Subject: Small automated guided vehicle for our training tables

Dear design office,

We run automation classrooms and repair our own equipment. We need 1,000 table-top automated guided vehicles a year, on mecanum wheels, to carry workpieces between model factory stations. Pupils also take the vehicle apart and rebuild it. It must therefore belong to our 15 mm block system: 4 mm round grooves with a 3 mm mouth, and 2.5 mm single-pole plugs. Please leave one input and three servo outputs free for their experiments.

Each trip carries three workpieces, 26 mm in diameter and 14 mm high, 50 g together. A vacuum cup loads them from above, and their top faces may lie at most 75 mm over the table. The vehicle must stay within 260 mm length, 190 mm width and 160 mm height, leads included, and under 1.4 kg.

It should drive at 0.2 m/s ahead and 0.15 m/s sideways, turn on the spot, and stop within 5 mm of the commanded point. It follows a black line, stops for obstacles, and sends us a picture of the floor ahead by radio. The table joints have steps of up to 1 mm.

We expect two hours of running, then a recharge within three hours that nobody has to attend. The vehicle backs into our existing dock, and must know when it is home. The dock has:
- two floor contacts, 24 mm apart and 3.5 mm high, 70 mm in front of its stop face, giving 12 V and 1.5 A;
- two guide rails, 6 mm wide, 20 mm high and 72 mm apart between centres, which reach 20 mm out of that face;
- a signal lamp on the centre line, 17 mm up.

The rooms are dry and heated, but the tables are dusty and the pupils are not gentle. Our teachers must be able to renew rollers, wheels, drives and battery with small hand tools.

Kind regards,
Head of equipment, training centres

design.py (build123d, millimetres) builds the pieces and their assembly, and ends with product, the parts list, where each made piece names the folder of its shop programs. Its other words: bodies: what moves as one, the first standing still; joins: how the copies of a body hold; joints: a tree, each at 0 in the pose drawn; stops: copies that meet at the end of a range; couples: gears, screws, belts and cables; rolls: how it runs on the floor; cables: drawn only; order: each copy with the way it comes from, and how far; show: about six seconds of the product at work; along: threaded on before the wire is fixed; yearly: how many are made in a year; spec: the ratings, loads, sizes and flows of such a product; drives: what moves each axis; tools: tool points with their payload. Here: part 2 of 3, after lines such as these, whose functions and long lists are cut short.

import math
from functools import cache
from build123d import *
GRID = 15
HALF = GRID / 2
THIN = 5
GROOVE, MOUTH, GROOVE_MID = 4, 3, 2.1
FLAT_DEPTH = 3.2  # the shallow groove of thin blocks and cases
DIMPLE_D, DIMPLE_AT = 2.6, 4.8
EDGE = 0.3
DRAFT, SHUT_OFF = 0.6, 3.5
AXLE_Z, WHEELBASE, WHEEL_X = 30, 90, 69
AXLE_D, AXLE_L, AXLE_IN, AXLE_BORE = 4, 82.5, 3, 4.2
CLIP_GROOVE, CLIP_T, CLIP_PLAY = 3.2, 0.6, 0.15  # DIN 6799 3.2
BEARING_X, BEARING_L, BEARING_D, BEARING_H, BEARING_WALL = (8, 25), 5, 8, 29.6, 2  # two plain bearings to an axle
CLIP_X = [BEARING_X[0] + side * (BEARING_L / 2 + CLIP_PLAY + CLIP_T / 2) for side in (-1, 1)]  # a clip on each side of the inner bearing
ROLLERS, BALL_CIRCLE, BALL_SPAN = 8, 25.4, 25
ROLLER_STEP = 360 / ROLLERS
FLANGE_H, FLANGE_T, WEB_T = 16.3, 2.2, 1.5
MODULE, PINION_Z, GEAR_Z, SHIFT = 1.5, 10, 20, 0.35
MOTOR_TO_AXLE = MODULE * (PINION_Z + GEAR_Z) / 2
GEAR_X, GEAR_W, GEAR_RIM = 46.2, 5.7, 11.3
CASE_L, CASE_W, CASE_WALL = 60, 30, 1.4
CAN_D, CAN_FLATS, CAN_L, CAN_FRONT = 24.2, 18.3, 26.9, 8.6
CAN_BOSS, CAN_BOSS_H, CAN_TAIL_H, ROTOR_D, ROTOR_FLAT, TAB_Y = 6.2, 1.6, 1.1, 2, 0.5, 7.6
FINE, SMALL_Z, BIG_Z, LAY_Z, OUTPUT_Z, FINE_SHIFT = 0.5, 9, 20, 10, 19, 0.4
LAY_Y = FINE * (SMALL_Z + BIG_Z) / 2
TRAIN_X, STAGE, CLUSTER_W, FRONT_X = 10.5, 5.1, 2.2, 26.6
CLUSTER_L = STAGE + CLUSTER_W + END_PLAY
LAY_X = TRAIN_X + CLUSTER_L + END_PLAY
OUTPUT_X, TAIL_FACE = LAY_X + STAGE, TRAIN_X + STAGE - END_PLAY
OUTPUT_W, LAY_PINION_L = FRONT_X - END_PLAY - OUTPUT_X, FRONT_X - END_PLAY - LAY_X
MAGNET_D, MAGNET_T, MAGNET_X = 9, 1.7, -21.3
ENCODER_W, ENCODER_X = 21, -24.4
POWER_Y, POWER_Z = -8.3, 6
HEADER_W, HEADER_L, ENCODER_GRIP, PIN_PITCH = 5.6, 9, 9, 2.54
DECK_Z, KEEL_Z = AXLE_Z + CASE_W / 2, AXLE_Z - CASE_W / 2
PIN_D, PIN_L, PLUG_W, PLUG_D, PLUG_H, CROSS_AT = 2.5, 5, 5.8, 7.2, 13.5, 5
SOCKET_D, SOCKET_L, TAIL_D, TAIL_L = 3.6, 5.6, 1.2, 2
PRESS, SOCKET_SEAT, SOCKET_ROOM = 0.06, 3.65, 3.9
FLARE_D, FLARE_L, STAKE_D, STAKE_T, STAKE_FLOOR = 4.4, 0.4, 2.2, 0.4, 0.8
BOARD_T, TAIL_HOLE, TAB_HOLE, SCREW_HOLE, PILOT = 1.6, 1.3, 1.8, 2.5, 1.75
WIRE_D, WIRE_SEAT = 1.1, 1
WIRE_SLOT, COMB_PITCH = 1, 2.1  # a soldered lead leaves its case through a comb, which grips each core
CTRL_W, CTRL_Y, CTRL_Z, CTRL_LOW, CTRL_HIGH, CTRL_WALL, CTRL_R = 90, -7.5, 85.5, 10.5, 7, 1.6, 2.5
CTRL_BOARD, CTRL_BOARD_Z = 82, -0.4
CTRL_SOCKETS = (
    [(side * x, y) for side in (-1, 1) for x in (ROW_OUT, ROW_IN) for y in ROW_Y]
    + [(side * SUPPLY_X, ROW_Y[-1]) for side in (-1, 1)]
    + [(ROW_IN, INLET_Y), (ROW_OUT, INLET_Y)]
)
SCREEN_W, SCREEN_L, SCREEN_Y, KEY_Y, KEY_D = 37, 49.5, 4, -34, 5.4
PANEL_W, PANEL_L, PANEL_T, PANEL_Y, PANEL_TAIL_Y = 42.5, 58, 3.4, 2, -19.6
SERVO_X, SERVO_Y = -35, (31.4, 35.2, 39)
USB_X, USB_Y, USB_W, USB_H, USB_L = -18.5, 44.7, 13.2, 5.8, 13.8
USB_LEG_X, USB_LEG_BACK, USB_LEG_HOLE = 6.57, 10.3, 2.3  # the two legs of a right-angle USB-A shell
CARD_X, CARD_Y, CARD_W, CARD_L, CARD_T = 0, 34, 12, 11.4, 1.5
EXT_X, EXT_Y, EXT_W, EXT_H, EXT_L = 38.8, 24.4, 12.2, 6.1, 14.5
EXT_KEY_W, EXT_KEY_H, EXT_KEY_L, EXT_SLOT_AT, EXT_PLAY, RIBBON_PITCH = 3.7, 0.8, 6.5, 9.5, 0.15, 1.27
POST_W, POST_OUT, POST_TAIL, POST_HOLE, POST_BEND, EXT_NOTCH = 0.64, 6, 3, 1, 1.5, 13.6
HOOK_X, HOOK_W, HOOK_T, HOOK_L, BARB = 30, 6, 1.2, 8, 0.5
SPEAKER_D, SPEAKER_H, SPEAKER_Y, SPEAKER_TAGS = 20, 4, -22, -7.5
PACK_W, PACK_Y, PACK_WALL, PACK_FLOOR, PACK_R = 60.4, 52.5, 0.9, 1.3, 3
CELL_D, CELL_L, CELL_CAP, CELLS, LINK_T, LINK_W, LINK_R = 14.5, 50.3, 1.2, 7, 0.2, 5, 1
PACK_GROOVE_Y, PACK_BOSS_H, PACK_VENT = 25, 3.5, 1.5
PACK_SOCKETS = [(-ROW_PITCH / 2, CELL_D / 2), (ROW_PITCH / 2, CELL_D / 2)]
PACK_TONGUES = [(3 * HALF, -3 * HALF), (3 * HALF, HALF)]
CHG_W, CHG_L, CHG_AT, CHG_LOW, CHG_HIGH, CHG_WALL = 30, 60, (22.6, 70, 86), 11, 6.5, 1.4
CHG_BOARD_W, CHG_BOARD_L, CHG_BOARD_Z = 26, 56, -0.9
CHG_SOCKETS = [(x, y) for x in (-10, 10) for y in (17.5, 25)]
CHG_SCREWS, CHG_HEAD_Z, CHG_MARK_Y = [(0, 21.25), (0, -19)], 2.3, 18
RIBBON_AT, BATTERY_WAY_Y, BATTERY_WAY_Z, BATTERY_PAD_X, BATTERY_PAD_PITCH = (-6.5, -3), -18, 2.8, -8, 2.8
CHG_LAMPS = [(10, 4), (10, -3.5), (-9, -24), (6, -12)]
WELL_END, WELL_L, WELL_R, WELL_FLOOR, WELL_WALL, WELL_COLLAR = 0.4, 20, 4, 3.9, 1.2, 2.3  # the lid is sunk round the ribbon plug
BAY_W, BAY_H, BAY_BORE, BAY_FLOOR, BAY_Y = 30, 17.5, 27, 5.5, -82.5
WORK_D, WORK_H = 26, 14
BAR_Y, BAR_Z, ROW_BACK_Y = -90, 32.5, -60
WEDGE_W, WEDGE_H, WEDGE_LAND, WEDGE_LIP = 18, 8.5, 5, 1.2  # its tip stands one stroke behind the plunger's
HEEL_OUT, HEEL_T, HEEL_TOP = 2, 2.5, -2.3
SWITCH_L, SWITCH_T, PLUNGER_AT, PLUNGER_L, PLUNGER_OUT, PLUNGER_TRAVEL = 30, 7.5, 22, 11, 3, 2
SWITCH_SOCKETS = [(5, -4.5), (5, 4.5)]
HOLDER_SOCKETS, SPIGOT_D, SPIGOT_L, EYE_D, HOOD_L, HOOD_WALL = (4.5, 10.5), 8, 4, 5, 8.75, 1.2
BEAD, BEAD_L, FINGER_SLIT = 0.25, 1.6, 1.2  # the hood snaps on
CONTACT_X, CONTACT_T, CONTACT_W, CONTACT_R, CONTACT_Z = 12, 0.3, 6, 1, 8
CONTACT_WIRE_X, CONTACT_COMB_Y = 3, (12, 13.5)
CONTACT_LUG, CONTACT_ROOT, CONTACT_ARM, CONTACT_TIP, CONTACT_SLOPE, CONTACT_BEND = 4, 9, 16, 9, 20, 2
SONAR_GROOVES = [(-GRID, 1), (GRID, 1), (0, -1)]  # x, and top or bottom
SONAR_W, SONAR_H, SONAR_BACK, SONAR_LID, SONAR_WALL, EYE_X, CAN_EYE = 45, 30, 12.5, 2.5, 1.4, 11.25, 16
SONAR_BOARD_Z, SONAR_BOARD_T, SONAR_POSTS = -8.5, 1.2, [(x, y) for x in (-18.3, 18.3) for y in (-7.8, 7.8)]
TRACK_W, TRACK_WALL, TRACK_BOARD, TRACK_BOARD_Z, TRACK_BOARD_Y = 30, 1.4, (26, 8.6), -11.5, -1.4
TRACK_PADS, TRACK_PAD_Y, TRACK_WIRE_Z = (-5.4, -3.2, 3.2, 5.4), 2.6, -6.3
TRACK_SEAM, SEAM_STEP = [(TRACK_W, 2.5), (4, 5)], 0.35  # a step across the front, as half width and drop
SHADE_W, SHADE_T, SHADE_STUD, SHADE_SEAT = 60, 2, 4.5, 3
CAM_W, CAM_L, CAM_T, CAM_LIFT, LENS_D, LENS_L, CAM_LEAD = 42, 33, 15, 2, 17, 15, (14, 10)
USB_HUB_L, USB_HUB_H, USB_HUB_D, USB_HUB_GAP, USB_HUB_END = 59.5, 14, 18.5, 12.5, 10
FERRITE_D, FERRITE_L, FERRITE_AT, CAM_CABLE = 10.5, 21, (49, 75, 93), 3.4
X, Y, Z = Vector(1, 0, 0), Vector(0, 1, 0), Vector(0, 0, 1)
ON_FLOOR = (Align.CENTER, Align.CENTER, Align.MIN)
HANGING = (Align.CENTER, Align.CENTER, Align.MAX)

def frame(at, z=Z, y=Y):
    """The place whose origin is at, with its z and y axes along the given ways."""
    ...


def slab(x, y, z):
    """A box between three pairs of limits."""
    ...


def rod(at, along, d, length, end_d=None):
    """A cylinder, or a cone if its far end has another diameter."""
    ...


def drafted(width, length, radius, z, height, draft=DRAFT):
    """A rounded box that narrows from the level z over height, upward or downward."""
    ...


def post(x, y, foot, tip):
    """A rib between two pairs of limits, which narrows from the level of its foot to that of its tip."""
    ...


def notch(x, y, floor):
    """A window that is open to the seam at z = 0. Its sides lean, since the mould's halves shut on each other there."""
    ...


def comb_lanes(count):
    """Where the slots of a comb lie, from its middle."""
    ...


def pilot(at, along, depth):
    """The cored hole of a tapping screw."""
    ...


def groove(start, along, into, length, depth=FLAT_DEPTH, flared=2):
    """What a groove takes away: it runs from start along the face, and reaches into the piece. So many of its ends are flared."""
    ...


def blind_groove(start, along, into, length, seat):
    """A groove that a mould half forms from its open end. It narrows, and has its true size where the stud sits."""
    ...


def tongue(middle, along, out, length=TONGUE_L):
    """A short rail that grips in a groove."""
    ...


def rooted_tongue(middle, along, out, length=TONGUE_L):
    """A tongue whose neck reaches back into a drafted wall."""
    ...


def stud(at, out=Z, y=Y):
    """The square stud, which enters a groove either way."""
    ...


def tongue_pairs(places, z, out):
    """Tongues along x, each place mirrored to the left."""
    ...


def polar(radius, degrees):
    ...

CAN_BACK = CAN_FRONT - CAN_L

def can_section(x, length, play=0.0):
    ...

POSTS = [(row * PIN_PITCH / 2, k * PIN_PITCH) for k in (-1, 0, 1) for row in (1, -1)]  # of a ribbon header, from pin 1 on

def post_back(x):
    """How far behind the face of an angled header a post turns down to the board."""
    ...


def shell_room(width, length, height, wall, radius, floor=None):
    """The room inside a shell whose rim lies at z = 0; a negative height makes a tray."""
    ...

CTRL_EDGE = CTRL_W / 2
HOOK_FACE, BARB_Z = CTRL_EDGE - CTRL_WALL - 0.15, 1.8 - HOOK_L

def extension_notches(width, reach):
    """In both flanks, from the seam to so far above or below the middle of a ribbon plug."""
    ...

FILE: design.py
def hook(x, side):
    """A snap arm that hangs inside the cover's wall, with its barb outward."""
    face = HOOK_FACE
    outline = [(face - HOOK_T, CTRL_HIGH - 1), (face + 0.6, CTRL_HIGH - 1), (face + 0.6, 0), (face, 0), (face, BARB_Z), (face + 0.1 + BARB, BARB_Z),
               (face + 0.1 + BARB, BARB_Z - 0.4), (face - 0.3, -HOOK_L), (face - HOOK_T + 0.15, -HOOK_L)]
    with BuildPart() as arm:
        with BuildSketch(Plane.YZ.offset(x)):
            Polygon(*((side * y, z) for y, z in outline[::-side]), align=None)
        extrude(amount=HOOK_W / 2, both=True)
        add(post((x - HOOK_W / 2, x + HOOK_W / 2), (-CTRL_W, CTRL_W), CTRL_HIGH, -CTRL_LOW), mode=Mode.INTERSECT)
    return arm.part


def socket_bosses(places, top, bottom):
    return [rod((x, y, top), -Z, 6.2, top - bottom, 6) for x, y in places]


def socket_holes(places, top):
    """The sockets are soldered to their board, and stand free in these."""
    return [rod((x, y, top), -Z, SOCKET_ROOM, SOCKET_L + 1, SOCKET_ROOM + 0.14) for x, y in places]


@cache
def make_controller_cover():
    board_top, ceiling = CTRL_BOARD_Z + BOARD_T, CTRL_HIGH - CTRL_WALL
    with BuildPart() as cover:
        add(drafted(CTRL_W, CTRL_W, CTRL_R, 0, CTRL_HIGH))
        fillet(cover.edges().group_by(Axis.Z)[-1], 0.8)
        add(shell_room(CTRL_W, CTRL_W, CTRL_HIGH, CTRL_WALL, CTRL_R), mode=Mode.SUBTRACT)
        with BuildSketch(Plane.XY.offset(CTRL_HIGH)):  # the glossy face lies inside a low rim
            RectangleRounded(CTRL_W - 4, CTRL_W - 4, 1)
        extrude(amount=-0.2, mode=Mode.SUBTRACT)
        add(socket_bosses(CTRL_SOCKETS, ceiling, board_top))
        add(socket_holes(CTRL_SOCKETS, CTRL_HIGH), mode=Mode.SUBTRACT)
        with BuildSketch(Plane.XY.offset(ceiling)):
            with Locations((0, SCREEN_Y)):
                Rectangle(SCREEN_W + 0.3, SCREEN_L + 0.3)
            with Locations((0, KEY_Y)):
                Circle(KEY_D / 2 + 0.2)
            with Locations([(SERVO_X, y) for y in SERVO_Y]):
                Rectangle(8.2, 2.7)
        extrude(amount=CTRL_WALL, mode=Mode.SUBTRACT)
        add(extension_notches(EXT_W, EXT_H / 2), mode=Mode.SUBTRACT)
        add([hook(x, side) for x in (-HOOK_X, HOOK_X) for side in (-1, 1)])
        for side in (-1, 1):  # tabs that set the cover on the base
            inner = CTRL_EDGE - CTRL_WALL - 0.17
            for y in (-30, 0):
                add([post((side * outer, side * (inner - 1.3)), (y - 3, y + 3), ceiling, tip) for outer, tip in ((inner + 0.07, -1.5), (inner + 0.7, 0))])
    return cover.part


def cell_places():
    """(y, z) of the cells, in the order in which they are linked: four below, three above."""
    low = PACK_FLOOR - GRID + CELL_D / 2
    return [((k - (CELLS - 1) / 2) * CELL_D / 2, low + k % 2 * CELL_D * math.sin(math.radians(60))) for k in range(CELLS)]


def pack_tabs():
    """They stand inside the tray's walls, clear of the cells, and set the lid for the weld."""
    x = PACK_W / 2 - PACK_WALL - 0.1
    spans = [(0, (y - 2, y + 2)) for y in (-CELL_D, CELL_D)] + [(90, (side * (CELL_L / 2 + 0.3), side * (CELL_L / 2 + 1.9))) for side in (-1, 1)]
    return [Rot(0, 0, turn) * post((side * outer, side * (x - 1.2)), ys, 1 - GRID, tip)
            for side in (-1, 1) for turn, ys in spans for outer, tip in ((x + 0.12, 1.5), (x + 0.6, 0))]


@cache
def make_battery_tray():
    ends = {-1: CELL_L / 2 + 0.25, 1: CELL_L / 2 - CELL_CAP + 0.25}
    with BuildPart() as tray:
        add(drafted(PACK_W, PACK_W, PACK_R, 0, -GRID))
        add(shell_room(PACK_W, PACK_W, -GRID, PACK_WALL, PACK_R, PACK_FLOOR), mode=Mode.SUBTRACT)
        add(pack_tabs())
        add(rod((0, 0, -GRID), Z, PACK_VENT, PACK_FLOOR), mode=Mode.SUBTRACT)  # the cells' gas leaves here
        for y, z in cell_places()[::2]:  # end stops of the lower cells
            add([post((side * end, side * (PACK_W / 2 - 0.6)), (y - 0.6, y + 0.6), 1 - GRID, z - 3.5) for side, end in ends.items()])
        add(tongue_pairs(PACK_TONGUES, -GRID, -Z))
    return tray.part


def pack_grooves():
    return [groove((-PACK_W / 2, side * PACK_GROOVE_Y, GRID), X, -Z, PACK_W) for side in (-1, 1)]


PACK_SEAT_Z = GRID + PACK_BOSS_H - SOCKET_L


def pack_seats():
    """Each socket stands on a floor, and its tail is staked under it."""
    return [rod((x, y, PACK_SEAT_Z), Z, SOCKET_SEAT, SOCKET_L, SOCKET_SEAT + 0.1) for x, y in PACK_SOCKETS]


@cache
def make_battery_lid():
    with BuildPart() as room:
        add(shell_room(PACK_W, PACK_W, GRID, PACK_WALL, PACK_R, PACK_FLOOR))
        add([slab((-PACK_W, PACK_W), (side * (PACK_GROOVE_Y - 3.1), side * PACK_W), (GRID - FLAT_DEPTH - 1.1, GRID)) for side in (-1, 1)], mode=Mode.SUBTRACT)
    with BuildPart() as lid:
        add(drafted(PACK_W, PACK_W, PACK_R, 0, GRID))
        add(room.part, mode=Mode.SUBTRACT)
        add(pack_grooves(), mode=Mode.SUBTRACT)
        add([rod((x, y, GRID), Z, 6.4, PACK_BOSS_H, 6.2) for x, y in PACK_SOCKETS])
        add([rod((x, y, GRID), -Z, 5.3, GRID - PACK_SEAT_Z + STAKE_FLOOR, 5.2) for x, y in PACK_SOCKETS])
        add(pack_seats() + [rod((x, y, PACK_SEAT_Z), -Z, TAIL_HOLE, STAKE_FLOOR) for x, y in PACK_SOCKETS], mode=Mode.SUBTRACT)
    return lid.part


@cache
def make_cell_link():
    with BuildPart() as link:
        with BuildSketch():
            RectangleRounded(CELL_D + LINK_W, LINK_W, LINK_R)
        extrude(amount=LINK_T)
    return link.part


CHG_TONGUE_Y = PACK_Y + PACK_GROOVE_Y - CHG_AT[1]
CHG_TONGUES = [(-10, CHG_TONGUE_Y), (2, CHG_TONGUE_Y)]


def tray_marks(side):
    """Two shallow catch marks in a long wall."""
    return [slab((side * (CHG_W / 2 - 0.5), side * CHG_W / 2), (y - 2, y + 2), (-5.2, -4)) for y in (-CHG_MARK_Y, CHG_MARK_Y)]


@cache
def make_charger_tray():
    floor = CHG_WALL - CHG_LOW
    with BuildPart() as tray:
        add(drafted(CHG_W, CHG_L, 2, 0, -CHG_LOW))
        add(shell_room(CHG_W, CHG_L, -CHG_LOW, CHG_WALL, 2), mode=Mode.SUBTRACT)
        add([rod((x, y, floor), Z, 5.2, CHG_BOARD_Z - floor, 5) for x, y in CHG_SCREWS])
        add([pilot((x, y, CHG_BOARD_Z), -Z, CHG_BOARD_Z - floor - 0.5) for x, y in CHG_SCREWS], mode=Mode.SUBTRACT)
        add([post((side * (CHG_BOARD_W / 2 - 1), side * (CHG_W / 2 - 1)), (y - 0.6, y + 0.6), floor, CHG_BOARD_Z) for side in (-1, 1) for y in (-24, 0, 21.25)])
        add([tongue((x, y, -CHG_LOW), X, -Z) for x, y in CHG_TONGUES])
        add(tray_marks(-1) + tray_marks(1), mode=Mode.SUBTRACT)
    return tray.part


def charger_wells():
    """The screw heads sit in these."""
    return [rod((x, y, CHG_HEAD_Z), Z, 4.6, CHG_HIGH - CHG_HEAD_Z, 4.8) for x, y in CHG_SCREWS]


def battery_comb():
    wall, half = (-CHG_W / 2 - 1, -CHG_W / 2 + CHG_WALL + 0.3), WIRE_SLOT / 2 - 0.03
    return [notch(wall, (y - half, y + half), BATTERY_WAY_Z + WIRE_D / 2) for y in (BATTERY_WAY_Y + side * BATTERY_PAD_PITCH / 2 for side in (-1, 1))]


def ribbon_well(wall=0):
    """The sunk part of the lid, open to its left side; with a wall, the plastic round it."""
    depth = CHG_HIGH - WELL_FLOOR + wall
    return Pos(WELL_END - CHG_W / 2, RIBBON_AT[1]) * drafted(CHG_W + 2 * wall, WELL_L + 2 * wall, WELL_R + wall, CHG_HIGH, -depth, 2)


def ribbon_window(wall, z, height, taper):
    """The outline of the ribbon plug and its key, with a wall round it."""
    more = 2 * (EXT_PLAY + wall)
    with BuildPart() as window:
        with BuildSketch(Plane.XY.offset(z)):
            with Locations(RIBBON_AT):
                Rectangle(EXT_H + more, EXT_W + more)
                Rectangle(EXT_H / 2 + EXT_KEY_H + more / 2, EXT_KEY_W + more, align=(Align.MIN, Align.CENTER))
        extrude(amount=height, taper=taper)
    return window.part.solid()


def ribbon_way():
    return ribbon_window(0, WELL_FLOOR - WELL_WALL, WELL_WALL + WELL_COLLAR, -DRAFT)


@cache
def make_charger_lid():
    board_top, ceiling = CHG_BOARD_Z + BOARD_T, CHG_HIGH - CHG_WALL
    with BuildPart() as lid:
        add(drafted(CHG_W, CHG_L, 2, 0, CHG_HIGH))
        fillet(lid.edges().group_by(Axis.Z)[-1], 0.8)
        add(shell_room(CHG_W, CHG_L, CHG_HIGH, CHG_WALL, 2) - ribbon_well(WELL_WALL), mode=Mode.SUBTRACT)
        add(ribbon_well(), mode=Mode.SUBTRACT)
        add(ribbon_window(WELL_WALL, WELL_FLOOR, WELL_COLLAR, DRAFT))
        add(ribbon_way(), mode=Mode.SUBTRACT)
        add(socket_bosses(CHG_SOCKETS, ceiling, board_top))
        for x, y in CHG_SCREWS:
            add([rod((x, y, ceiling), -Z, 7, ceiling - CHG_HEAD_Z, 6.8), rod((x, y, CHG_HEAD_Z), -Z, 6.8, CHG_HEAD_Z - board_top, 5.2)])
            add(rod((x, y, board_top), Z, SCREW_HOLE, CHG_HIGH), mode=Mode.SUBTRACT)
        add(charger_wells() + socket_holes(CHG_SOCKETS, CHG_HIGH), mode=Mode.SUBTRACT)
        with BuildSketch(Plane.XY.offset(ceiling)):
            with Locations(CHG_LAMPS):  # the lamps shine and the air leaves here
                Circle(1.8)
        extrude(amount=CHG_WALL, mode=Mode.SUBTRACT)
        add(battery_comb(), mode=Mode.SUBTRACT)
    return lid.part


def sonar_grooves():
    return [blind_groove((x, side * SONAR_H / 2, -SONAR_BACK), Z, Y * -side, SONAR_BACK - 2, HALF) for x, side in SONAR_GROOVES]


@cache
def make_sonar_case():
    """It opens to +z, which looks ahead; y is up."""
    floor = SONAR_WALL - SONAR_BACK
    with BuildPart() as case:
        add(drafted(SONAR_W, SONAR_H, 1, 0, -SONAR_BACK))
        add(shell_room(SONAR_W, SONAR_H, -SONAR_BACK, SONAR_WALL, 1), mode=Mode.SUBTRACT)
        for x, side in SONAR_GROOVES:
            add(Pos(x, side * (SONAR_H / 2 - 2.6)) * drafted(6.4, 3.6, 1, floor, -floor - 0.6))
        add([rod((x, y, floor), Z, 1.8, SONAR_BOARD_Z - SONAR_BOARD_T - floor - 0.1) for x, y in SONAR_POSTS])
        add(sonar_grooves(), mode=Mode.SUBTRACT)
    return case.part


@cache
def make_sonar_lid():
    with BuildPart() as lid:
        add(drafted(SONAR_W, SONAR_H, 1, 0, SONAR_LID))
        add([rod((x, 0, SONAR_LID), Z, CAN_EYE + 2.6, 0.5) for x in (-EYE_X, EYE_X)])
        add([rod((x, 0, 0), Z, CAN_EYE + 0.3, THIN) for x in (-EYE_X, EYE_X)], mode=Mode.SUBTRACT)
        add([rod((x, y, 0), -Z, 2.2, -SONAR_BOARD_Z, 1.9) for x, y in SONAR_POSTS])
        inner_x, inner_y = SONAR_W / 2 - SONAR_WALL - 0.12, SONAR_H / 2 - SONAR_WALL - 0.12
        add([slab((side * inner_x, side * (inner_x - 1)), (-inner_y + 0.7, inner_y - 0.7), (-1.5, 0)) for side in (-1, 1)])
        add([slab((x - 2, x + 2), (side * inner_y, side * (inner_y - 1)), (-1.5, 0)) for x in (-HALF, HALF) for side in (-1, 1)])
        add([slab((x - WIRE_SLOT / 2, x + WIRE_SLOT / 2), (9, SONAR_H), (0, SONAR_LID)) for x in comb_lanes(3)], mode=Mode.SUBTRACT)
        with Locations((0, 0, SONAR_LID)):
            with GridLocations(37, 22, 2, 2):
                Cylinder(1.2, 0.8, align=HANGING, mode=Mode.SUBTRACT)
            with GridLocations(22, SONAR_H, 2, 2):
                Box(6, 2, 1, align=HANGING, mode=Mode.SUBTRACT)
            with Locations((0, -SONAR_H / 2)):
                Box(GROOVE, 2 * FLAT_DEPTH, 1, align=HANGING, mode=Mode.SUBTRACT)
    return lid.part


def track_openings():
    """Two grooves for the shade plate, and between them a window that ends in the lead's comb: all open downward."""
    wall, half, roof = (HALF - TRACK_WALL - 0.5, HALF + 1), WIRE_SLOT / 2 - 0.03, TRACK_WIRE_Z - 1.5
    window = Pos(0, 0, -GRID) * notch((-3.8, 3.8), wall, GRID + roof)
    comb = [Pos(0, 0, roof) * notch((x - half, x + half), wall, TRACK_WIRE_Z + WIRE_D / 2 - roof) for x in comb_lanes(4)]
    return [blind_groove((x, HALF, -GRID), Z, -Y, 9, SHADE_SEAT) for x in (-HALF, HALF)] + [window, *comb]


@cache
def make_track_case():
    """Its stud at z = 0 goes into the post, and it is open to the floor."""
    with BuildPart() as case:
        add(drafted(TRACK_W, GRID, 1, -GRID, GRID))
        add(Pos(0, 0, -GRID) * shell_room(TRACK_W, GRID, GRID, TRACK_WALL, 1), mode=Mode.SUBTRACT)
        add([post((x - 3.2, x + 3.2), (HALF - FLAT_DEPTH - 1.2, HALF - 0.8), -1, -GRID) for x in (-HALF, HALF)])
        add(rod((0, TRACK_BOARD_Y, -1), -Z, 5, -1 - TRACK_BOARD_Z - BOARD_T, 4.7))
        add(pilot((0, TRACK_BOARD_Y, TRACK_BOARD_Z + BOARD_T), Z, 8.6), mode=Mode.SUBTRACT)
        add(track_openings(), mode=Mode.SUBTRACT)
        add([slab((-half, half), (HALF - SEAM_STEP, HALF), (-drop, 0)) for half, drop in TRACK_SEAM], mode=Mode.SUBTRACT)
        add(stud((0, 0, 0)))
        add([rooted_tongue((x, -HALF, -HALF), X, -Y) for x in (-HALF, HALF)])
    return case.part


# ---------------------------------------------------------------- bays and docking bar

BAY_TONGUES = [(9, -HALF), (9, HALF)]


@cache
def make_bay_cup():
    """A round well in a square wall; the corners are cored from above, the floor from below."""
    with BuildPart() as cup:
        add(drafted(BAY_W, BAY_W, 1.5, BAY_H, -BAY_H))
        add(rod((0, 0, BAY_FLOOR), Z, BAY_BORE - 0.3, BAY_H - BAY_FLOOR, BAY_BORE), mode=Mode.SUBTRACT)
        add(rod((0, 0, BAY_H - 1.5), Z, BAY_BORE - 0.2, 1.5, BAY_BORE + 1.2), mode=Mode.SUBTRACT)
        with BuildSketch(Plane.XY.offset(BAY_H)):
            near, far = 7.6, BAY_W / 2 - 1.2
            with PolarLocations(0, 4):
                Polygon((far, near), (far, far), (near, far), align=None)
        extrude(amount=BAY_FLOOR - BAY_H, taper=1, mode=Mode.SUBTRACT)
        for y, length in ((0, 10.6), (-11.7, 4), (11.7, 4)):  # two ribs stay for the tongues
            add(Pos(0, y) * drafted(BAY_W - 3, length, 0.8, 0, BAY_FLOOR - 1.6), mode=Mode.SUBTRACT)
        add(tongue_pairs(BAY_TONGUES, 0, -Z))
    return cup.part


@cache
def make_workpiece():
    with BuildPart() as puck:
        add(rod((0, 0, 0), Z, WORK_D, WORK_H, WORK_D - 0.3))
        fillet(puck.edges().group_by(Axis.Z)[-1], 1.5)
        add(rod((0, 0, 0), Z, WORK_D - 4, WORK_H - 2, WORK_D - 4.4), mode=Mode.SUBTRACT)
    return puck.part


def wedge_groove(hand):
    low, high = Vector(hand * WEDGE_LAND, -WEDGE_LIP), Vector(hand * (WEDGE_W - 1), -WEDGE_H)
    into = Z.cross(high - low).normalized() * hand
    return blind_groove(low + (high - low) * 0.56 + Z * HALF, -Z, into, 9, THIN)


def wedge_pocket(hand):
    return rod((hand * (WEDGE_W - 3.4), -3.1, -HALF), Z, 3.4, 4.8, 3.2)


def wedge_heel(hand, top=HEEL_TOP):
    """A finger that stops on the bar's end, and a heel that backs the switch against the dock's push."""
    finger = slab((hand * GRID, hand * WEDGE_W), (0, HALF + HEEL_T), (-HALF, top))
    return [finger, slab((hand * WEDGE_W, hand * (WEDGE_W + HEEL_OUT)), (HALF, HALF + HEEL_T), (-HALF, top))]


@cache
def make_docking_wedge(hand):
    """Its slope centres the vehicle in the dock. Its stud goes into the bar, and its tongue carries a switch."""
    with BuildPart() as wedge:
        with BuildSketch():
            outline = [(0, 0), (0, -WEDGE_LIP), (WEDGE_LAND, -WEDGE_LIP), (WEDGE_W - 1, -WEDGE_H), (WEDGE_W, -WEDGE_H), (WEDGE_W, 0)]
            Polygon(*[(hand * x, y) for x, y in outline[::hand]], align=None)
        extrude(amount=HALF, both=True)
        relief = post((hand * (GRID - EDGE), hand * 2 * GRID), (-0.1, 1), HALF, HEEL_TOP)  # draft above the finger
        add([wedge_groove(hand), wedge_pocket(hand), relief], mode=Mode.SUBTRACT)
        add([stud((hand * HALF, 0, 0), Y, Z), tongue((hand * WEDGE_W, -HALF / 2, 0), Y, X * hand, HALF), *wedge_heel(hand)])
    return wedge.part


@cache
def make_guide_fork():
    """Hangs by its stud at z = 0 and takes the dock's guide rail between its legs."""
    with BuildPart() as fork:
        with BuildSketch(Plane.XZ):
            Rectangle(GRID, GRID, align=(Align.CENTER, Align.MAX))
            with Locations((-1.4, -2)):
                Rectangle(9, GRID, align=(Align.CENTER, Align.MAX), mode=Mode.SUBTRACT)
        extrude(amount=HALF, both=True)
        add(groove((HALF, -HALF, -HALF), Y, -X, GRID), mode=Mode.SUBTRACT)
        add(stud((0, 0, 0)))
    return fork.part


def flares(start, along):
    """The cones at both ends of a through socket."""
    return [rod(Vector(start) + along * end, way, FLARE_D, FLARE_L, SOCKET_D) for end, way in ((0, along), (GRID, -along))]


def holder_bores():
    return [rod((-HALF, 0, -z), X, SOCKET_SEAT, GRID).fuse(*flares((-HALF, 0, -z), X)).solid() for z in HOLDER_SOCKETS]


def spigot_neck():
    """The hood's bead snaps in round this."""
    return rod((0, -HALF / 2, -HALF), -Y, SPIGOT_D - 2 * BEAD - 0.1, BEAD_L + 0.15)


def holder_back():
    """A channel that bares the sockets, and four dimples."""
    dimples = [rod((x, HALF / 2, -HALF + z), -Y, DIMPLE_D - 0.6, 0.6) for x in (-DIMPLE_AT, DIMPLE_AT) for z in (-DIMPLE_AT, DIMPLE_AT)]
    return dimples + [slab((-MOUTH / 2, MOUTH / 2), (1.3, HALF), (-GRID, -1.5))]


def holder_pocket():
    """The seat of a sensor, and the way for its legs, which are soldered to the sockets from behind."""
    return [rod((0, -HALF / 2, -HALF), -Y, EYE_D + 0.2, SPIGOT_L), slab((-1.2, 1.2), (-HALF / 2, 1.3), (-HALF - 1.6, -HALF + 1.6))]


@cache
def make_plug_holder():
    """Two through sockets along x, and a seat for a sensor towards -y. It hangs by its stud at z = 0."""
    with BuildPart() as holder:
        Box(GRID, HALF, GRID, align=HANGING)
        chamfer(holder.edges().filter_by(Axis.Y), EDGE)
        add([spigot_neck(), rod((0, -HALF / 2 - SPIGOT_L, -HALF), Y, SPIGOT_D, SPIGOT_L - BEAD_L - 0.15)])
        chamfer(holder.edges().group_by(Axis.Y)[0], EDGE)
        add(holder_bores() + holder_pocket() + holder_back(), mode=Mode.SUBTRACT)
        add(stud((0, 0, 0)))
    return holder.part


def hood_sleeve():
    return rod((0, 0, 0), Z, SPIGOT_D + 2.2, HOOD_L - 1, SPIGOT_D + 2.4)


@cache
def make_hood():
    """Keeps the room's light off the phototransistor. Four fingers snap over the holder's spigot; their bead has a ramp on both sides."""
    with BuildPart() as hood:
        add(drafted(GRID, GRID, 0.6, 0, HOOD_L))
        add(shell_room(GRID, GRID, HOOD_L, HOOD_WALL, 0.6), mode=Mode.SUBTRACT)
        add(hood_sleeve())
        with BuildSketch(Plane.XZ):
            free, bead, roof = SPIGOT_D / 2 + 0.05, SPIGOT_D / 2 - BEAD, HOOD_L - HOOD_WALL
            Polygon((0, 0), (free, 0), (bead, BEAD_L - 0.6), (bead, BEAD_L - 0.2), (free, BEAD_L + 0.2), (free, roof), (3, roof), (3, HOOD_L), (0, HOOD_L), align=None)
        revolve(axis=Axis.Z, mode=Mode.SUBTRACT)
        with PolarLocations(0, 2, 45, 180):
            Box(SPIGOT_D + 3, FINGER_SLIT, HOOD_L - HOOD_WALL - 1, align=ON_FLOOR, mode=Mode.SUBTRACT)
    return hood.part


COVER_STUD, COVER_WALL = 2.5, 1.5


def cover_window():
    return slab((-2, 2), (HALF - 2, HALF), (HALF, 12.5))


@cache
def make_cover_block():
    """A hollow cube, open at z = 0, with its stud on +y."""
    with BuildPart() as cover:
        add(slab((-HALF, HALF), (-HALF, HALF), (0, THIN)))
        add(drafted(GRID, GRID, 0.4, THIN, GRID - THIN))
        add(shell_room(GRID, GRID, GRID, COVER_WALL, 0.6), mode=Mode.SUBTRACT)
        add(cover_window(), mode=Mode.SUBTRACT)
        add(stud((0, HALF, COVER_STUD), Y, Z))
    return cover.part


CARRIER_TONGUES = [(CONTACT_X - 6, -HALF), (CONTACT_X - 6, HALF)]


@cache
def make_contact_carrier():
    """Hangs under a gear motor and holds the two charging contacts.."""
    drop = KEEL_Z - CONTACT_Z
    with BuildPart() as carrier:
        add(drafted(2 * CONTACT_X + 12, CASE_W, 2, 0, -2))
        for x in (-CONTACT_X, CONTACT_X):
            add(rod((x, HALF, -2), -Z, 5.8, drop - 2, 5.6))
            add(post((x - 3, x + 3), (HALF + CONTACT_LUG + 0.05, HALF + CONTACT_LUG + 1.5), -2, -drop - 1))  # keeps the contact from turning
            add(pilot((x, HALF, -drop), Z, drop), mode=Mode.SUBTRACT)
        wire = -drop - CONTACT_T - WIRE_D / 2
        add(post((-2 * CONTACT_WIRE_X, 2 * CONTACT_WIRE_X), CONTACT_COMB_Y, -2, wire - 1.2))
        add([slab((x - WIRE_SLOT / 2, x + WIRE_SLOT / 2), (HALF, GRID), (-GRID, wire + WIRE_D / 2)) for x in (-CONTACT_WIRE_X, CONTACT_WIRE_X)], mode=Mode.SUBTRACT)
        add(tongue_pairs(CARRIER_TONGUES, 0, Z))
    return carrier.part


@cache
def make_contact():
    """A bronze leaf with its root under z = 0, a sloping arm towards -y and an upturned tip.

    It hangs free on the way."""
    def bend(at, heading, turn):
        return JernArc(at, heading, CONTACT_BEND + CONTACT_T / 2, turn)

    with BuildPart() as leaf:
        with BuildSketch(Plane.YZ):
            with BuildLine() as path:
                root = Line((CONTACT_LUG, -CONTACT_T / 2), (CONTACT_LUG - CONTACT_ROOT, -CONTACT_T / 2))
                knee = bend(root @ 1, root % 1, CONTACT_SLOPE)
                arm = Line(knee @ 1, knee @ 1 + knee % 1 * CONTACT_ARM)
                heel = bend(arm @ 1, arm % 1, -2 * CONTACT_SLOPE)
                Line(heel @ 1, heel @ 1 + heel % 1 * CONTACT_TIP)
            trace(path.line, CONTACT_T)
        extrude(amount=CONTACT_W / 2, both=True)
        ends = leaf.faces().sort_by(Axis.Y)
        fillet([edge for face in (ends[0], ends[-1]) for edge in face.edges().sort_by(SortBy.LENGTH)[:2]], CONTACT_R)
        Cylinder(SCREW_HOLE / 2, 2, mode=Mode.SUBTRACT)
    return leaf.part


# ---------------------------------------------------------------- bought parts

@cache
def make_motor_can():
    with BuildPart() as can:
        add(can_section(CAN_BACK, CAN_L))
        add([rod((CAN_FRONT, 0, 0), X, CAN_BOSS, CAN_BOSS_H), rod((CAN_BACK, 0, 0), -X, CAN_BOSS, CAN_TAIL_H)])
        add([slab((CAN_BACK, ENCODER_X - 0.6), (y - 0.2, y + 0.2), (-0.8, 0.8)) for y in (-TAB_Y, TAB_Y)])
        add(rod((MAGNET_X, 0, 0), X, ROTOR_D + 0.05, CASE_L), mode=Mode.SUBTRACT)
        add(rod((CAN_BACK + 3, 0, 0), X, 16.4, CAN_L - 5), mode=Mode.SUBTRACT)
    return can.part


@cache
def make_motor_rotor():
    """Its shaft stands out at both ends: behind for the magnet, and ahead with a flat for the pinion."""
    with BuildPart() as rotor:
        add(rod((MAGNET_X, 0, 0), X, ROTOR_D, TRAIN_X + CLUSTER_W - MAGNET_X))
        add(slab((TRAIN_X, CASE_L), (ROTOR_FLAT, ROTOR_D), (-ROTOR_D, ROTOR_D)), mode=Mode.SUBTRACT)
        add([rod((CAN_BACK + 8, 0, 0), X, 15.6, CAN_L - 12), rod((CAN_BACK + 3.1, 0, 0), X, 5, CAN_L - 5.2)])
    return rotor.part


@cache
def make_tube(outside, bore, length):
    with BuildPart() as tube:
        Cylinder(outside / 2, length, align=ON_FLOOR)
        if bore:
            Cylinder(bore / 2, length, align=ON_FLOOR, mode=Mode.SUBTRACT)
    return tube.part


@cache
def make_e_clip():
    with BuildPart() as clip:
        with BuildSketch():
            Circle(3.5)
            Circle(CLIP_GROOVE / 2, mode=Mode.SUBTRACT)
            Polygon((0, -1.35), (1, -1.35), (4, -2.1), (4, 2.1), (1, 1.35), (0, 1.35), align=None, mode=Mode.SUBTRACT)
        extrude(amount=CLIP_T)
    return clip.part


@cache
def make_screw(length):
    with BuildPart() as screw:
        Cylinder(2.1, 1.8, align=ON_FLOOR)
        fillet(screw.edges().group_by(Axis.Z)[-1], 0.8)
        add([rod((0, 0, 0), -Z, 2.2, length - 1.8), rod((0, 0, 1.8 - length), -Z, 2.2, 1.8, 0.4)])
        add([slab((-1, 1), (-0.25, 0.25), (1, 2)), slab((-0.25, 0.25), (-1, 1), (1, 2))], mode=Mode.SUBTRACT)
    return screw.part


@cache
def make_plug():
    """It stands on z = 0 with its split pin down. A further plug goes into the cross hole."""
    with BuildPart() as plug:
        Box(PLUG_W, PLUG_D, PLUG_H, align=ON_FLOOR)
        chamfer(plug.edges().filter_by(Axis.Z), EDGE)
        add(rod((0, 0, 0), -Z, PIN_D + 0.01, PIN_L))
        chamfer(plug.edges().group_by(Axis.Z)[0], 0.4)
        add(slab((-PIN_D, PIN_D), (-0.25, 0.25), (-PIN_L, -0.5)), mode=Mode.SUBTRACT)
        add([rod((-PLUG_W / 2, 0, CROSS_AT), X, PIN_D, PLUG_W), rod((0, 0, PLUG_H), -Z, 2, WIRE_SEAT)], mode=Mode.SUBTRACT)
        add([slab((-0.6, 0.6), (side * PLUG_D / 2, side * (PLUG_D / 2 - 0.5)), (z, z + 1.4)) for side in (-1, 1) for z in (4, 9)], mode=Mode.SUBTRACT)
    return plug.part


@cache
def make_socket(staked=False):
    """Its mouth is at z = 0 and its solder tail points down."""
    with BuildPart() as socket:
        add([rod((0, 0, 0), -Z, SOCKET_D, SOCKET_L), rod((0, 0, -SOCKET_L), -Z, TAIL_D, TAIL_L)])
        add(rod((0, 0, 0), -Z, PIN_D, PIN_L + 0.2), mode=Mode.SUBTRACT)
        if staked:
            add(rod((0, 0, -SOCKET_L - STAKE_FLOOR), -Z, STAKE_D, STAKE_T))
    return socket.part


@cache
def make_through_socket():
    """A tube with both ends flared, as it sits in its holder."""
    with BuildPart() as socket:
        add([rod((0, 0, 0), Z, SOCKET_D, GRID), *flares((0, 0, 0), Z)])
        add(rod((0, 0, 0), Z, PIN_D, GRID), mode=Mode.SUBTRACT)
    return socket.part


@cache
def make_header(width, length, height, wall):
    """A shrouded header that stands on z = 0, with a key slot on +x."""
    with BuildPart() as header:
        Box(width, length, height, align=ON_FLOOR)
        with Locations((0, 0, 1.2)):
            Box(width - 2 * wall, length - 2 * wall, height, align=ON_FLOOR, mode=Mode.SUBTRACT)
        add(slab((0, width), (-1, 1), (height - 2.5, height)), mode=Mode.SUBTRACT)
    return header.part


@cache
def make_keyed_plug(width, length, nose, wall, grip):
    """The plug of such a header: its nose points down from z = 0."""
    with BuildPart() as plug:
        Box(width, length, grip, align=ON_FLOOR)
        chamfer(plug.edges().filter_by(Axis.Z), EDGE)
        Box(width - 2 * wall + PRESS, length - 2 * wall + PRESS, nose, align=HANGING)
        add(slab((0, width / 2), (-0.9, 0.9), (-2.3, 0)))
    return plug.part


@cache
def make_ribbon_header(angled=False):
    """Its face is at z = 0 and its odd pins lie on +x. The angled one turns its tails towards -x."""
    half = POST_W / 2
    with BuildPart() as header:
        Box(2 * PIN_PITCH, 3 * PIN_PITCH, PIN_PITCH, align=HANGING)
        for x, y in POSTS:
            back, across = post_back(x) if angled else PIN_PITCH + POST_TAIL, (y - half, y + half)
            add(slab((x - half, x + half), across, (-back, POST_OUT)))
            if angled:
                add(slab((x + half, -PIN_PITCH - POST_TAIL), across, (-back - half, half - back)))
    return header.part


@cache
def make_ribbon_plug():
    """It stands on z = 0 with its key on +x; the ribbon passes under the bridge of its strain relief."""
    with BuildPart() as plug:
        Box(EXT_H, EXT_W, EXT_L, align=ON_FLOOR)
        chamfer(plug.edges().filter_by(Axis.Z), EDGE)
        add(slab((0, EXT_H / 2 + EXT_KEY_H), (-EXT_KEY_W / 2, EXT_KEY_W / 2), (0, EXT_KEY_L)))
        with Locations(POSTS):
            Box(POST_W - PRESS / 2, POST_W - PRESS / 2, POST_OUT + 0.5, align=ON_FLOOR, mode=Mode.SUBTRACT)
        with Locations((0, 0, EXT_SLOT_AT)):
            Box(EXT_H, EXT_W - 3.6, 3, mode=Mode.SUBTRACT)
    return plug.part


@cache
def make_servo_header():
    with BuildPart() as header:
        Box(7.6, 2.5, 2.5, align=ON_FLOOR)
        with GridLocations(PIN_PITCH, 1, 3, 1):
            Box(0.64, 0.64, 5.4, align=ON_FLOOR)
    return header.part


@cache
def make_display():
    """Its glass stands in the cover's window."""
    with BuildPart() as display:
        with Locations((0, PANEL_Y - SCREEN_Y, 0)):
            Box(PANEL_W, PANEL_L, PANEL_T, align=HANGING)
        Box(SCREEN_W, SCREEN_L, CTRL_WALL - 0.2, align=ON_FLOOR)
        with Locations((0, PANEL_TAIL_Y - SCREEN_Y, 0)):  # its row of contacts
            Box(16, 2, CTRL_HIGH - CTRL_WALL - CTRL_BOARD_Z - BOARD_T, align=HANGING)
    return display.part


@cache
def make_key():
    with BuildPart() as key:
        Box(6, 6, 3, align=ON_FLOOR)
        Cylinder(KEY_D / 2, CTRL_HIGH - CTRL_BOARD_Z - BOARD_T + 0.8, align=ON_FLOOR)
        fillet(key.edges().group_by(Axis.Z)[-1], 1)
    return key.part


@cache
def make_speaker():
    with BuildPart() as speaker:
        add([rod((0, 0, 0), Z, SPEAKER_D, 2.5), rod((0, 0, 0), Z, 10, SPEAKER_H)])
        add(rod((0, 0, 0), Z, 16.8, 1.2, 8), mode=Mode.SUBTRACT)
    return speaker.part

@cache
def make_usb_socket():
    """Standard face: USB type A, 12 x 4.5. Its mouth is at z = 0, and the legs of its shell point to -y."""
    with BuildPart() as socket:
        Box(USB_W, USB_H, USB_L, align=HANGING)
        with Locations([(side * USB_LEG_X, -USB_H / 2, -USB_LEG_BACK) for side in (-1, 1)]):
            Box(0.4, 2 * BOARD_T + 2, USB_LEG_HOLE - 0.4)
        Box(12, 4.5, USB_L - 3, align=HANGING, mode=Mode.SUBTRACT)
    return socket.part


@cache
def make_card_socket():
    """Standard face: microSD, 11 x 1. It lies on z = 0, and opens to +y.."""
    with BuildPart() as socket:
        Box(CARD_W, CARD_L, CARD_T, align=ON_FLOOR)
        add(slab((-5.6, 5.6), (1 - CARD_L / 2, CARD_L), (0.2, CARD_T - 0.2)), mode=Mode.SUBTRACT)
    return socket.part


def usb_nose(length):
    return slab((-6 - PRESS / 2, 6 + PRESS / 2), (-2.25 - PRESS / 2, 2.25 + PRESS / 2), (-length, 0))


HUB_PORTS = (-18.5, -37)


@cache
def make_usb_hub():
    """A rounded bar on a swivel plug; the plug points to -z from the origin."""
    with BuildPart() as hub:
        with BuildSketch(Plane.XY.offset(USB_HUB_GAP)):
            with Locations((USB_HUB_END - USB_HUB_L / 2, 0)):
                SlotOverall(USB_HUB_L, USB_HUB_H)
        extrude(amount=USB_HUB_D)
        chamfer(hub.edges().filter_by(Plane.XY), 0.5)
        add([rod((0, 0, 0.3), Z, 11, USB_HUB_GAP), slab((-7, 7), (-3.5, 3.5), (0.3, THIN)), Pos(0, 0, 0.3) * usb_nose(9.8)])
        add([slab((x - 6, x + 6), (-2.25, 2.25), (USB_HUB_GAP + USB_HUB_D - 9, USB_HUB_GAP + USB_HUB_D)) for x in HUB_PORTS], mode=Mode.SUBTRACT)
    return hub.part


@cache
def make_usb_plug(grip, boot):
    with BuildPart() as plug:
        with BuildSketch():
            RectangleRounded(15, 7.5, 1.5)
        extrude(amount=grip)
        add(usb_nose(8.8))
        if boot:
            add(rod((0, 0, grip), Z, 6.4, boot, 5))
    return plug.part


@cache
def make_camera():
    """Its rear face is at y = 0, with a groove for the mast; the lens looks along -z."""
    top, side = CAM_T / 2, CAM_W / 2
    with BuildPart() as camera:
        Box(CAM_W, CAM_L, CAM_T, align=(Align.CENTER, Align.MIN, Align.CENTER))
        chamfer(camera.edges().filter_by(Axis.Z).group_by(Axis.Y)[-1], 3)
        add(groove((0, 0, -top), Z, Y, CAM_T), mode=Mode.SUBTRACT)
        add([groove((s * side, y, top), -Z, X * -s, 10, flared=1) for s in (-1, 1) for y in (HALF + 1, 3 * HALF + 1)], mode=Mode.SUBTRACT)
        add([slab((-15.5, 15.5), (22.5, 27), (top - 0.3, top)), slab((-9.5, 9.5), (5, 14.5), (top - 0.3, top))], mode=Mode.SUBTRACT)
        add([rod((0, CAM_L / 2 + 1, -top), -Z, 28, 2.5, 24), rod((0, CAM_L / 2 + 1, -top), -Z, LENS_D, LENS_L)])
        add(rod((0, CAM_L / 2 + 1, -top - LENS_L), Z, LENS_D - 3, 3, 8), mode=Mode.SUBTRACT)
        add(rod((*CAM_LEAD, top), -Z, CAM_CABLE + 1.4, 2), mode=Mode.SUBTRACT)
    return camera.part


@cache
def make_sonar_module():
    with BuildPart() as module:
        add(slab((-20, 20), (-9.5, 9.5), (SONAR_BOARD_Z - SONAR_BOARD_T, SONAR_BOARD_Z)))
        for x in (-EYE_X, EYE_X):
            add(rod((x, 0, SONAR_BOARD_Z), Z, CAN_EYE, SONAR_LID + 0.8 - SONAR_BOARD_Z))
            add(rod((x, 0, -1), Z, CAN_EYE - 2.6, THIN), mode=Mode.SUBTRACT)
            add(rod((x, 0, -1), Z, 3, 2, 7))
    return module.part


@cache
def make_switch_case():
    """Along x from its grooved end; the plunger stands out to -y."""
    with BuildPart() as case:
        Box(SWITCH_L, GRID, SWITCH_T, align=(Align.MIN, Align.CENTER, Align.CENTER))
        chamfer(case.edges().filter_by(Axis.X), EDGE)
        add(groove((0, -HALF, 0), Y, X, GRID), mode=Mode.SUBTRACT)
        add([stud((SWITCH_L, 0, 0), X), tongue((20, 0, -SWITCH_T / 2), X, -Z, 18)])
        add([rod((x, y, -SWITCH_T / 2), Z, PIN_D, SWITCH_T) for x, y in SWITCH_SOCKETS], mode=Mode.SUBTRACT)
        add(slab((PLUNGER_AT - PLUNGER_L / 2 - 0.1, PLUNGER_AT + PLUNGER_L / 2 + 0.1), (-HALF, 2 - HALF), (-2.6, 2.6)), mode=Mode.SUBTRACT)
        add(slab((PLUNGER_AT - PLUNGER_L / 2 - 1.1, PLUNGER_AT + PLUNGER_L / 2 + 1.1), (2 - HALF, 3 - HALF + PLUNGER_TRAVEL), (-2.6, 2.6)), mode=Mode.SUBTRACT)
    return case.part


@cache
def make_switch_plunger():
    half, face = PLUNGER_L / 2, -HALF
    with BuildPart() as plunger:
        with BuildSketch():
            with Locations((PLUNGER_AT, 0)):
                Polygon((-half, face + 2), (-half, face - 1), (-1, face - PLUNGER_OUT), (1.5, face - PLUNGER_OUT), (half, face - 1), (half, face + 2),
                        (half + 1, face + 2), (half + 1, face + 3), (-half - 1, face + 3), (-half - 1, face + 2), align=None)
        extrude(amount=2.5, both=True)
    return plunger.part


@cache
def make_phototransistor():
    """Its lens points to +z; its two legs reach back to the through sockets."""
    gap = (HOLDER_SOCKETS[1] - HOLDER_SOCKETS[0] - SOCKET_D) / 2
    with BuildPart() as sensor:
        Cylinder(EYE_D / 2, 7, align=ON_FLOOR)
        fillet(sensor.edges().group_by(Axis.Z)[-1], 2.2)
        add([slab((-0.25, 0.25), (side * gap, side * (gap - 0.5)), (-HALF / 2 - 1, 0)) for side in (-1, 1)])
    return sensor.part


@cache
def make_cell():
    with BuildPart() as cell:
        Cylinder(CELL_D / 2, CELL_L - CELL_CAP, align=ON_FLOOR)
        chamfer(cell.edges().filter_by(GeomType.CIRCLE), 0.4)
        Cylinder(2.55, CELL_L, align=ON_FLOOR)
    return cell.part


@cache
def make_fuse():
    with BuildPart() as fuse:
        add(slab((-2.5, 8), (-2, 2), (0, LINK_T)))
        add(slab((1, 6), (-2.4, 2.4), (0, 0.9)))
    return fuse.part


# ---------------------------------------------------------------- where each copy sits, what holds it, and how it goes in

PLACES, JOINS, ORDER, JOINTS, COUPLES, STOPS, DRIVES, WHEELS = {}, [], [], [], [], [], [], []
BODIES = {"frame": []}


def put(piece, place, body="frame"):
    """Sets a copy in its place, and gives its name."""
    PLACES.setdefault(piece, []).append(place)
    name = f"{piece}-{len(PLACES[piece])}"
    BODIES.setdefault(body, []).append(name)
    return name


def join(name, others, how="press"):
    JOINS.extend([name, other, how] for other in others)


def step(steps, names, way=None, travel=0):
    steps.append({"put": list(names), **({"from": list(way), "travel": travel} if way is not None else {})})


def fit(steps, piece, place, way=None, travel=0, into=(), how="press", body="frame"):
    """Sets a copy, joins it to others, and brings it in from one side."""
    name = put(piece, place, body)
    join(name, into, how)
    step(steps, [name], way, travel)
    return name


def group(name, steps):
    """What these steps build is put together aside."""
    ORDER.append({"group": name, "steps": steps})
    return "@" + name


def hinge(name, on, at, axis):
    JOINTS.append({"name": name, "type": "hinge", "on": on, "moves": name, "at": list(at), "axis": list(axis)})


def meshing(phase, count, other_count, towards):
    """The turn of a gear that lies towards that angle from one whose tooth stands at phase."""
    return towards + 180 - (phase - towards) * count / other_count + 180 / other_count


# name: y of the gear motor, the side that it drives, the hand of its wheel
CORNERS = {
    "front right": (WHEELBASE / 2 - MOTOR_TO_AXLE, 1, 1),
    "rear left": (MOTOR_TO_AXLE - WHEELBASE / 2, -1, 1),
    "front left": (WHEELBASE / 2 + MOTOR_TO_AXLE, -1, -1),
    "rear right": (-WHEELBASE / 2 - MOTOR_TO_AXLE, 1, -1),
}
SIDE_NAMES, MOTORS = {-1: "left", 1: "right"}, {}


def on_drive(corner, x, y=0, z=0, way=X, turn=0):
    """A place in a gear motor's coordinates, for a piece whose z axis lies along the shaft."""
    motor_y, side, _ = CORNERS[corner]
    return Pos(0, motor_y, AXLE_Z) * Rot(0, 0, 90 - 90 * side) * frame((x, y, z), way, Z) * Rot(0, 0, turn)


def build_gear_motor(corner):
    """Can motor, four greased spur stages of 20.9 to 1 in all, and the encoder, welded into their case."""
    motor_y, side, _ = CORNERS[corner]
    home, out, at = Pos(0, motor_y, AXLE_Z) * Rot(0, 0, 90 - 90 * side), X * side, lambda *a, **k: on_drive(corner, *a, **k)
    rotor, output, clusters = f"{corner} rotor", f"{corner} output", [f"{corner} cluster {k}" for k in (1, 2)]

    encoder = []
    board = fit(encoder, "Encoder board", at(ENCODER_X))
    sockets = [fit(encoder, "Socket", at(-CASE_L / 2, POWER_Y, z, -X), -out, 4, [board], "solder") for z in (-POWER_Z * side, POWER_Z * side)]
    header = fit(encoder, "Encoder header", at(ENCODER_X, way=-X), -out, 4, [board], "solder")

    motor = []
    can, shaft = put("Motor can", home), put("Motor rotor", home, rotor)
    step(motor, [can, shaft])
    fit(motor, "Encoder magnet", at(MAGNET_X), -out, 4, [shaft], "glue", rotor)
    driver = fit(motor, "Motor pinion", at(TRAIN_X), out, 5, [shaft], body=rotor)
    step(motor, [group(f"{corner} encoder", encoder)], -out, 6)
    join(board, [can], "solder")
    hinge(rotor, "frame", at(TRAIN_X - 2).position, X)

    phases = [0]
    for towards in (0, 180, 0):
        phases.append(meshing(phases[-1], SMALL_Z, BIG_Z, towards))
    places = at(TRAIN_X, LAY_Y, turn=phases[1]), at(TRAIN_X + STAGE, turn=phases[2])

    lay, pair, layshaft = f"{corner} lay gear", [], []
    lay_pinion = fit(pair, "Lay pinion", at(LAY_X, LAY_Y), body=lay)
    lay_wheel = fit(pair, "Lay wheel", at(LAY_X, LAY_Y, turn=phases[3]), -out, 6, [lay_pinion], body=lay)
    fit(layshaft, "Lay pin", at(CAN_FRONT + 0.15, LAY_Y))
    first = fit(layshaft, "Cluster gear", places[0], -out, 12, body=clusters[0])
    step(layshaft, [group(lay, pair)], out, 12)
    hinge(lay, "frame", at(LAY_X + LAY_PINION_L / 2, LAY_Y).position, X)

    spindle = []  # gear and pinion are pressed on while the shaft's shoulder can stand on an anvil
    output_shaft = fit(spindle, "Output shaft", at(0), body=output)
    gear = fit(spindle, "Output gear", at(OUTPUT_X, turn=meshing(0, LAY_Z, OUTPUT_Z, 180)), -out, 16, [output_shaft], body=output)
    fit(spindle, "Front bush", at(FRONT_X), out, 19)
    pinion = fit(spindle, "Pinion", at(0), out, 16, [output_shaft], body=output)
    second = fit(spindle, "Cluster gear", places[1], -out, 12, body=clusters[1])
    fit(spindle, "Tail bush", at(TAIL_FACE, way=-X), -out, 4)
    hinge(output, "frame", at(FRONT_X + 1.5).position, X)
    for body, place in zip(clusters, places):
        hinge(body, "frame", (place * Pos(0, 0, CLUSTER_L / 2)).position, X)
    for faster, slower, between in zip((rotor, *clusters), (*clusters, lay), ([driver, first], [first, second], [second, lay_wheel])):
        COUPLES.append({"follows": faster, "drive": slower, "ratio": -BIG_Z / SMALL_Z, "between": between})
    COUPLES.append({"follows": lay, "drive": output, "ratio": -OUTPUT_Z / LAY_Z, "between": [lay_pinion, gear]})

    unit = []  # each shaft is laid into its seats with its gears on it; those on the lay pin roll into mesh
    lower = fit(unit, "Motor case lower", home)
    for name, steps in (("motor", motor), ("spindle", spindle), ("layshaft", layshaft)):
        step(unit, [group(f"{corner} {name}", steps)], Z, 20)
    upper = fit(unit, "Motor case upper", home, Z, 20, [lower], "weld")
    MOTORS[corner] = dict(lower=lower, upper=upper, pinion=pinion, by=[can, shaft], sockets=sockets, header=header)
    return group(f"{corner} gear motor", unit)


def motor_half(corner, z):
    return MOTORS[corner]["upper" if z > AXLE_Z else "lower"]


def fit_bearing_block(inner, outer):
    """The block slides along one motor up to its lug. The second motor follows the same way, up to the other lug."""
    y, way = (CORNERS[inner][0] + CORNERS[outer][0]) / 2, X * CORNERS[inner][1]
    halves = lambda corner: [MOTORS[corner]["lower"], MOTORS[corner]["upper"]]
    block = fit(ORDER, "Bearing block", Pos(0, y, AXLE_Z), way, 80, halves(inner))
    step(ORDER, [build_gear_motor(outer)], way, 80)
    join(block, halves(outer))


def fit_wheel(corner):
    """Axle, wheel gear and mecanum wheel of one corner. They go in and come out as one, and two clips hold them."""
    _, side, hand = CORNERS[corner]
    out, at = X * side, lambda x, **k: on_drive(corner, x, MOTOR_TO_AXLE, **k)
    unit = []
    axle = fit(unit, "Axle", at(AXLE_IN), body=corner)
    hinge(corner, "frame", at(BEARING_X[1]).position, X)

    steps, place = [], at(GEAR_X, way=-X)
    hubs = [fit(steps, "Hub", place, body=corner)]
    gear = fit(steps, "Wheel gear", place, -out, 18, body=corner)
    fit(steps, "Hub nut", place, -out, 16, body=corner)
    step(unit, [group(f"{corner} gear", steps)], out, 58)
    COUPLES.append({"follows": f"{corner} output", "drive": corner, "ratio": -GEAR_Z / PINION_Z, "between": [MOTORS[corner]["pinion"], gear]})

    # A ring-shaped nest holds the rollers at their slant until the second flange is pressed home. A worn roller snaps out and in at the rim
    steps, rollers, treads, middle = [], [], [], at(WHEEL_X)
    inner = fit(steps, "Wheel flange", middle * Rot(180, 0, 0), body=corner)
    for k in range(ROLLERS):
        start, end = ((middle * Pos(*polar(BALL_CIRCLE, (k - turn) * ROLLER_STEP), z)).position for turn, z in ((0, -BALL_SPAN / 2), (hand, BALL_SPAN / 2)))
        body, place = f"{corner} roller {k + 1}", Location(Plane(origin=(start + end) / 2, z_dir=end - start))
        core, tread = put("Roller core", place, body), put("Roller tread", place, body)
        join(tread, [core], "overmould")
        rollers.append(group(body, [{"put": [core]}, {"put": [tread], "from": list(way_of(place, Z)), "travel": 30}]))
        treads.append(tread)
        hinge(body, corner, place.position, (end - start).normalized())
    step(steps, rollers, out, 20)
    fit(steps, "Wheel flange", middle, out, 20, [inner], body=corner)
    hubs.append(fit(steps, "Hub", at(WHEEL_X - WEB_T), -out, 34, body=corner))
    fit(steps, "Hub nut", at(WHEEL_X - WEB_T), out, 18, body=corner)
    step(unit, [group(f"{corner} wheel", steps)], out, 35)
    join(axle, hubs, "snap")  # a hub goes on with its nut slack, until the bead drops into the neck; the nut then draws the collet shut

    step(ORDER, [group(f"{corner} axle", unit)], out, 50)
    for x in CLIP_X:
        fit(ORDER, "Axle clip", at(x - CLIP_T / 2, turn=90), -Z, 22, [axle], "snap", corner)
    WHEELS.append([corner, *treads])
    # 41.7 to 1 from a pack of 8.4 V, with a tenth lost at each of five stages: 0.2 N m at the motor's best power,
    # and 83 rpm or 0.26 m/s unloaded. The wheel slips at 0.07 N m
    DRIVES.append({"joint": corner, "by": MOTORS[corner]["by"], "rated": 0.2, "peak": 0.4, "speed": 500, "brake": False})


def build_chassis():
    step(ORDER, [build_gear_motor("front right")])
    cams = []
    for side in (-1, 1):
        for z, piece in ((AXLE_Z - HALF, "Block 15"), (AXLE_Z + HALF, "Block 15 red")):
            at = (side * 3 * HALF, -HALF, z)
            link = fit(ORDER, piece, frame(at, Y, X), X * side, 20, [motor_half("front right", z)])
            cams.append((fit(ORDER, "Spring cam", frame(at, Y, X), X * side, 14, [link]), z))
    step(ORDER, [build_gear_motor("rear left")], -X, 65)
    for cam, z in cams:
        join(cam, [motor_half("rear left", z)])
    fit_bearing_block("front right", "front left")
    fit_bearing_block("rear left", "rear right")

    steps, y = [], CORNERS["rear left"][0]
    carrier = fit(steps, "Contact carrier", Pos(0, y, KEEL_Z))
    for x in (-CONTACT_X, CONTACT_X):
        fit(steps, "Charging contact", Pos(x, y + HALF, CONTACT_Z), -Z, 6)
        fit(steps, "Screw 6.5", frame((x, y + HALF, CONTACT_Z - CONTACT_T), -Z), -Z, 9)
    step(ORDER, [group("charging contacts", steps)], X, 50)
    join(carrier, [MOTORS["rear left"]["lower"]])


SOCKETS, PLUGS, ENCODER_PLUGS = {}, {}, {}


def way_of(place, local):
    return (place * Pos(local)).position - place.position


def plug(name, colour, place, socket, steps=ORDER):
    PLUGS[name] = place
    return fit(steps, f"Plug {colour}", place, way_of(place, Z), PIN_L + 2, [socket])


def build_plug_holder(piece, place, name):
    steps = []
    holder = fit(steps, piece, place)
    SOCKETS[name] = [fit(steps, "Through socket", place * frame((-HALF, 0, -z), X, Y), X, 17, [holder], "stake") for z in HOLDER_SOCKETS]
    return holder, steps


BAR_BACK, BAR_UNDER = BAR_Y - HALF, BAR_Z - HALF
SWITCH_X, JUNCTION_Y = 2 * GRID + WEDGE_W, -2 * GRID
CHEEK_Y, CHEEK_Z = -76.5, DECK_Z + BAY_H - HALF
BAY_HOLDER = (3 * GRID + THIN + HALF / 2, -72, DECK_Z + BAY_H)
SWITCHES, CUPS = {}, []
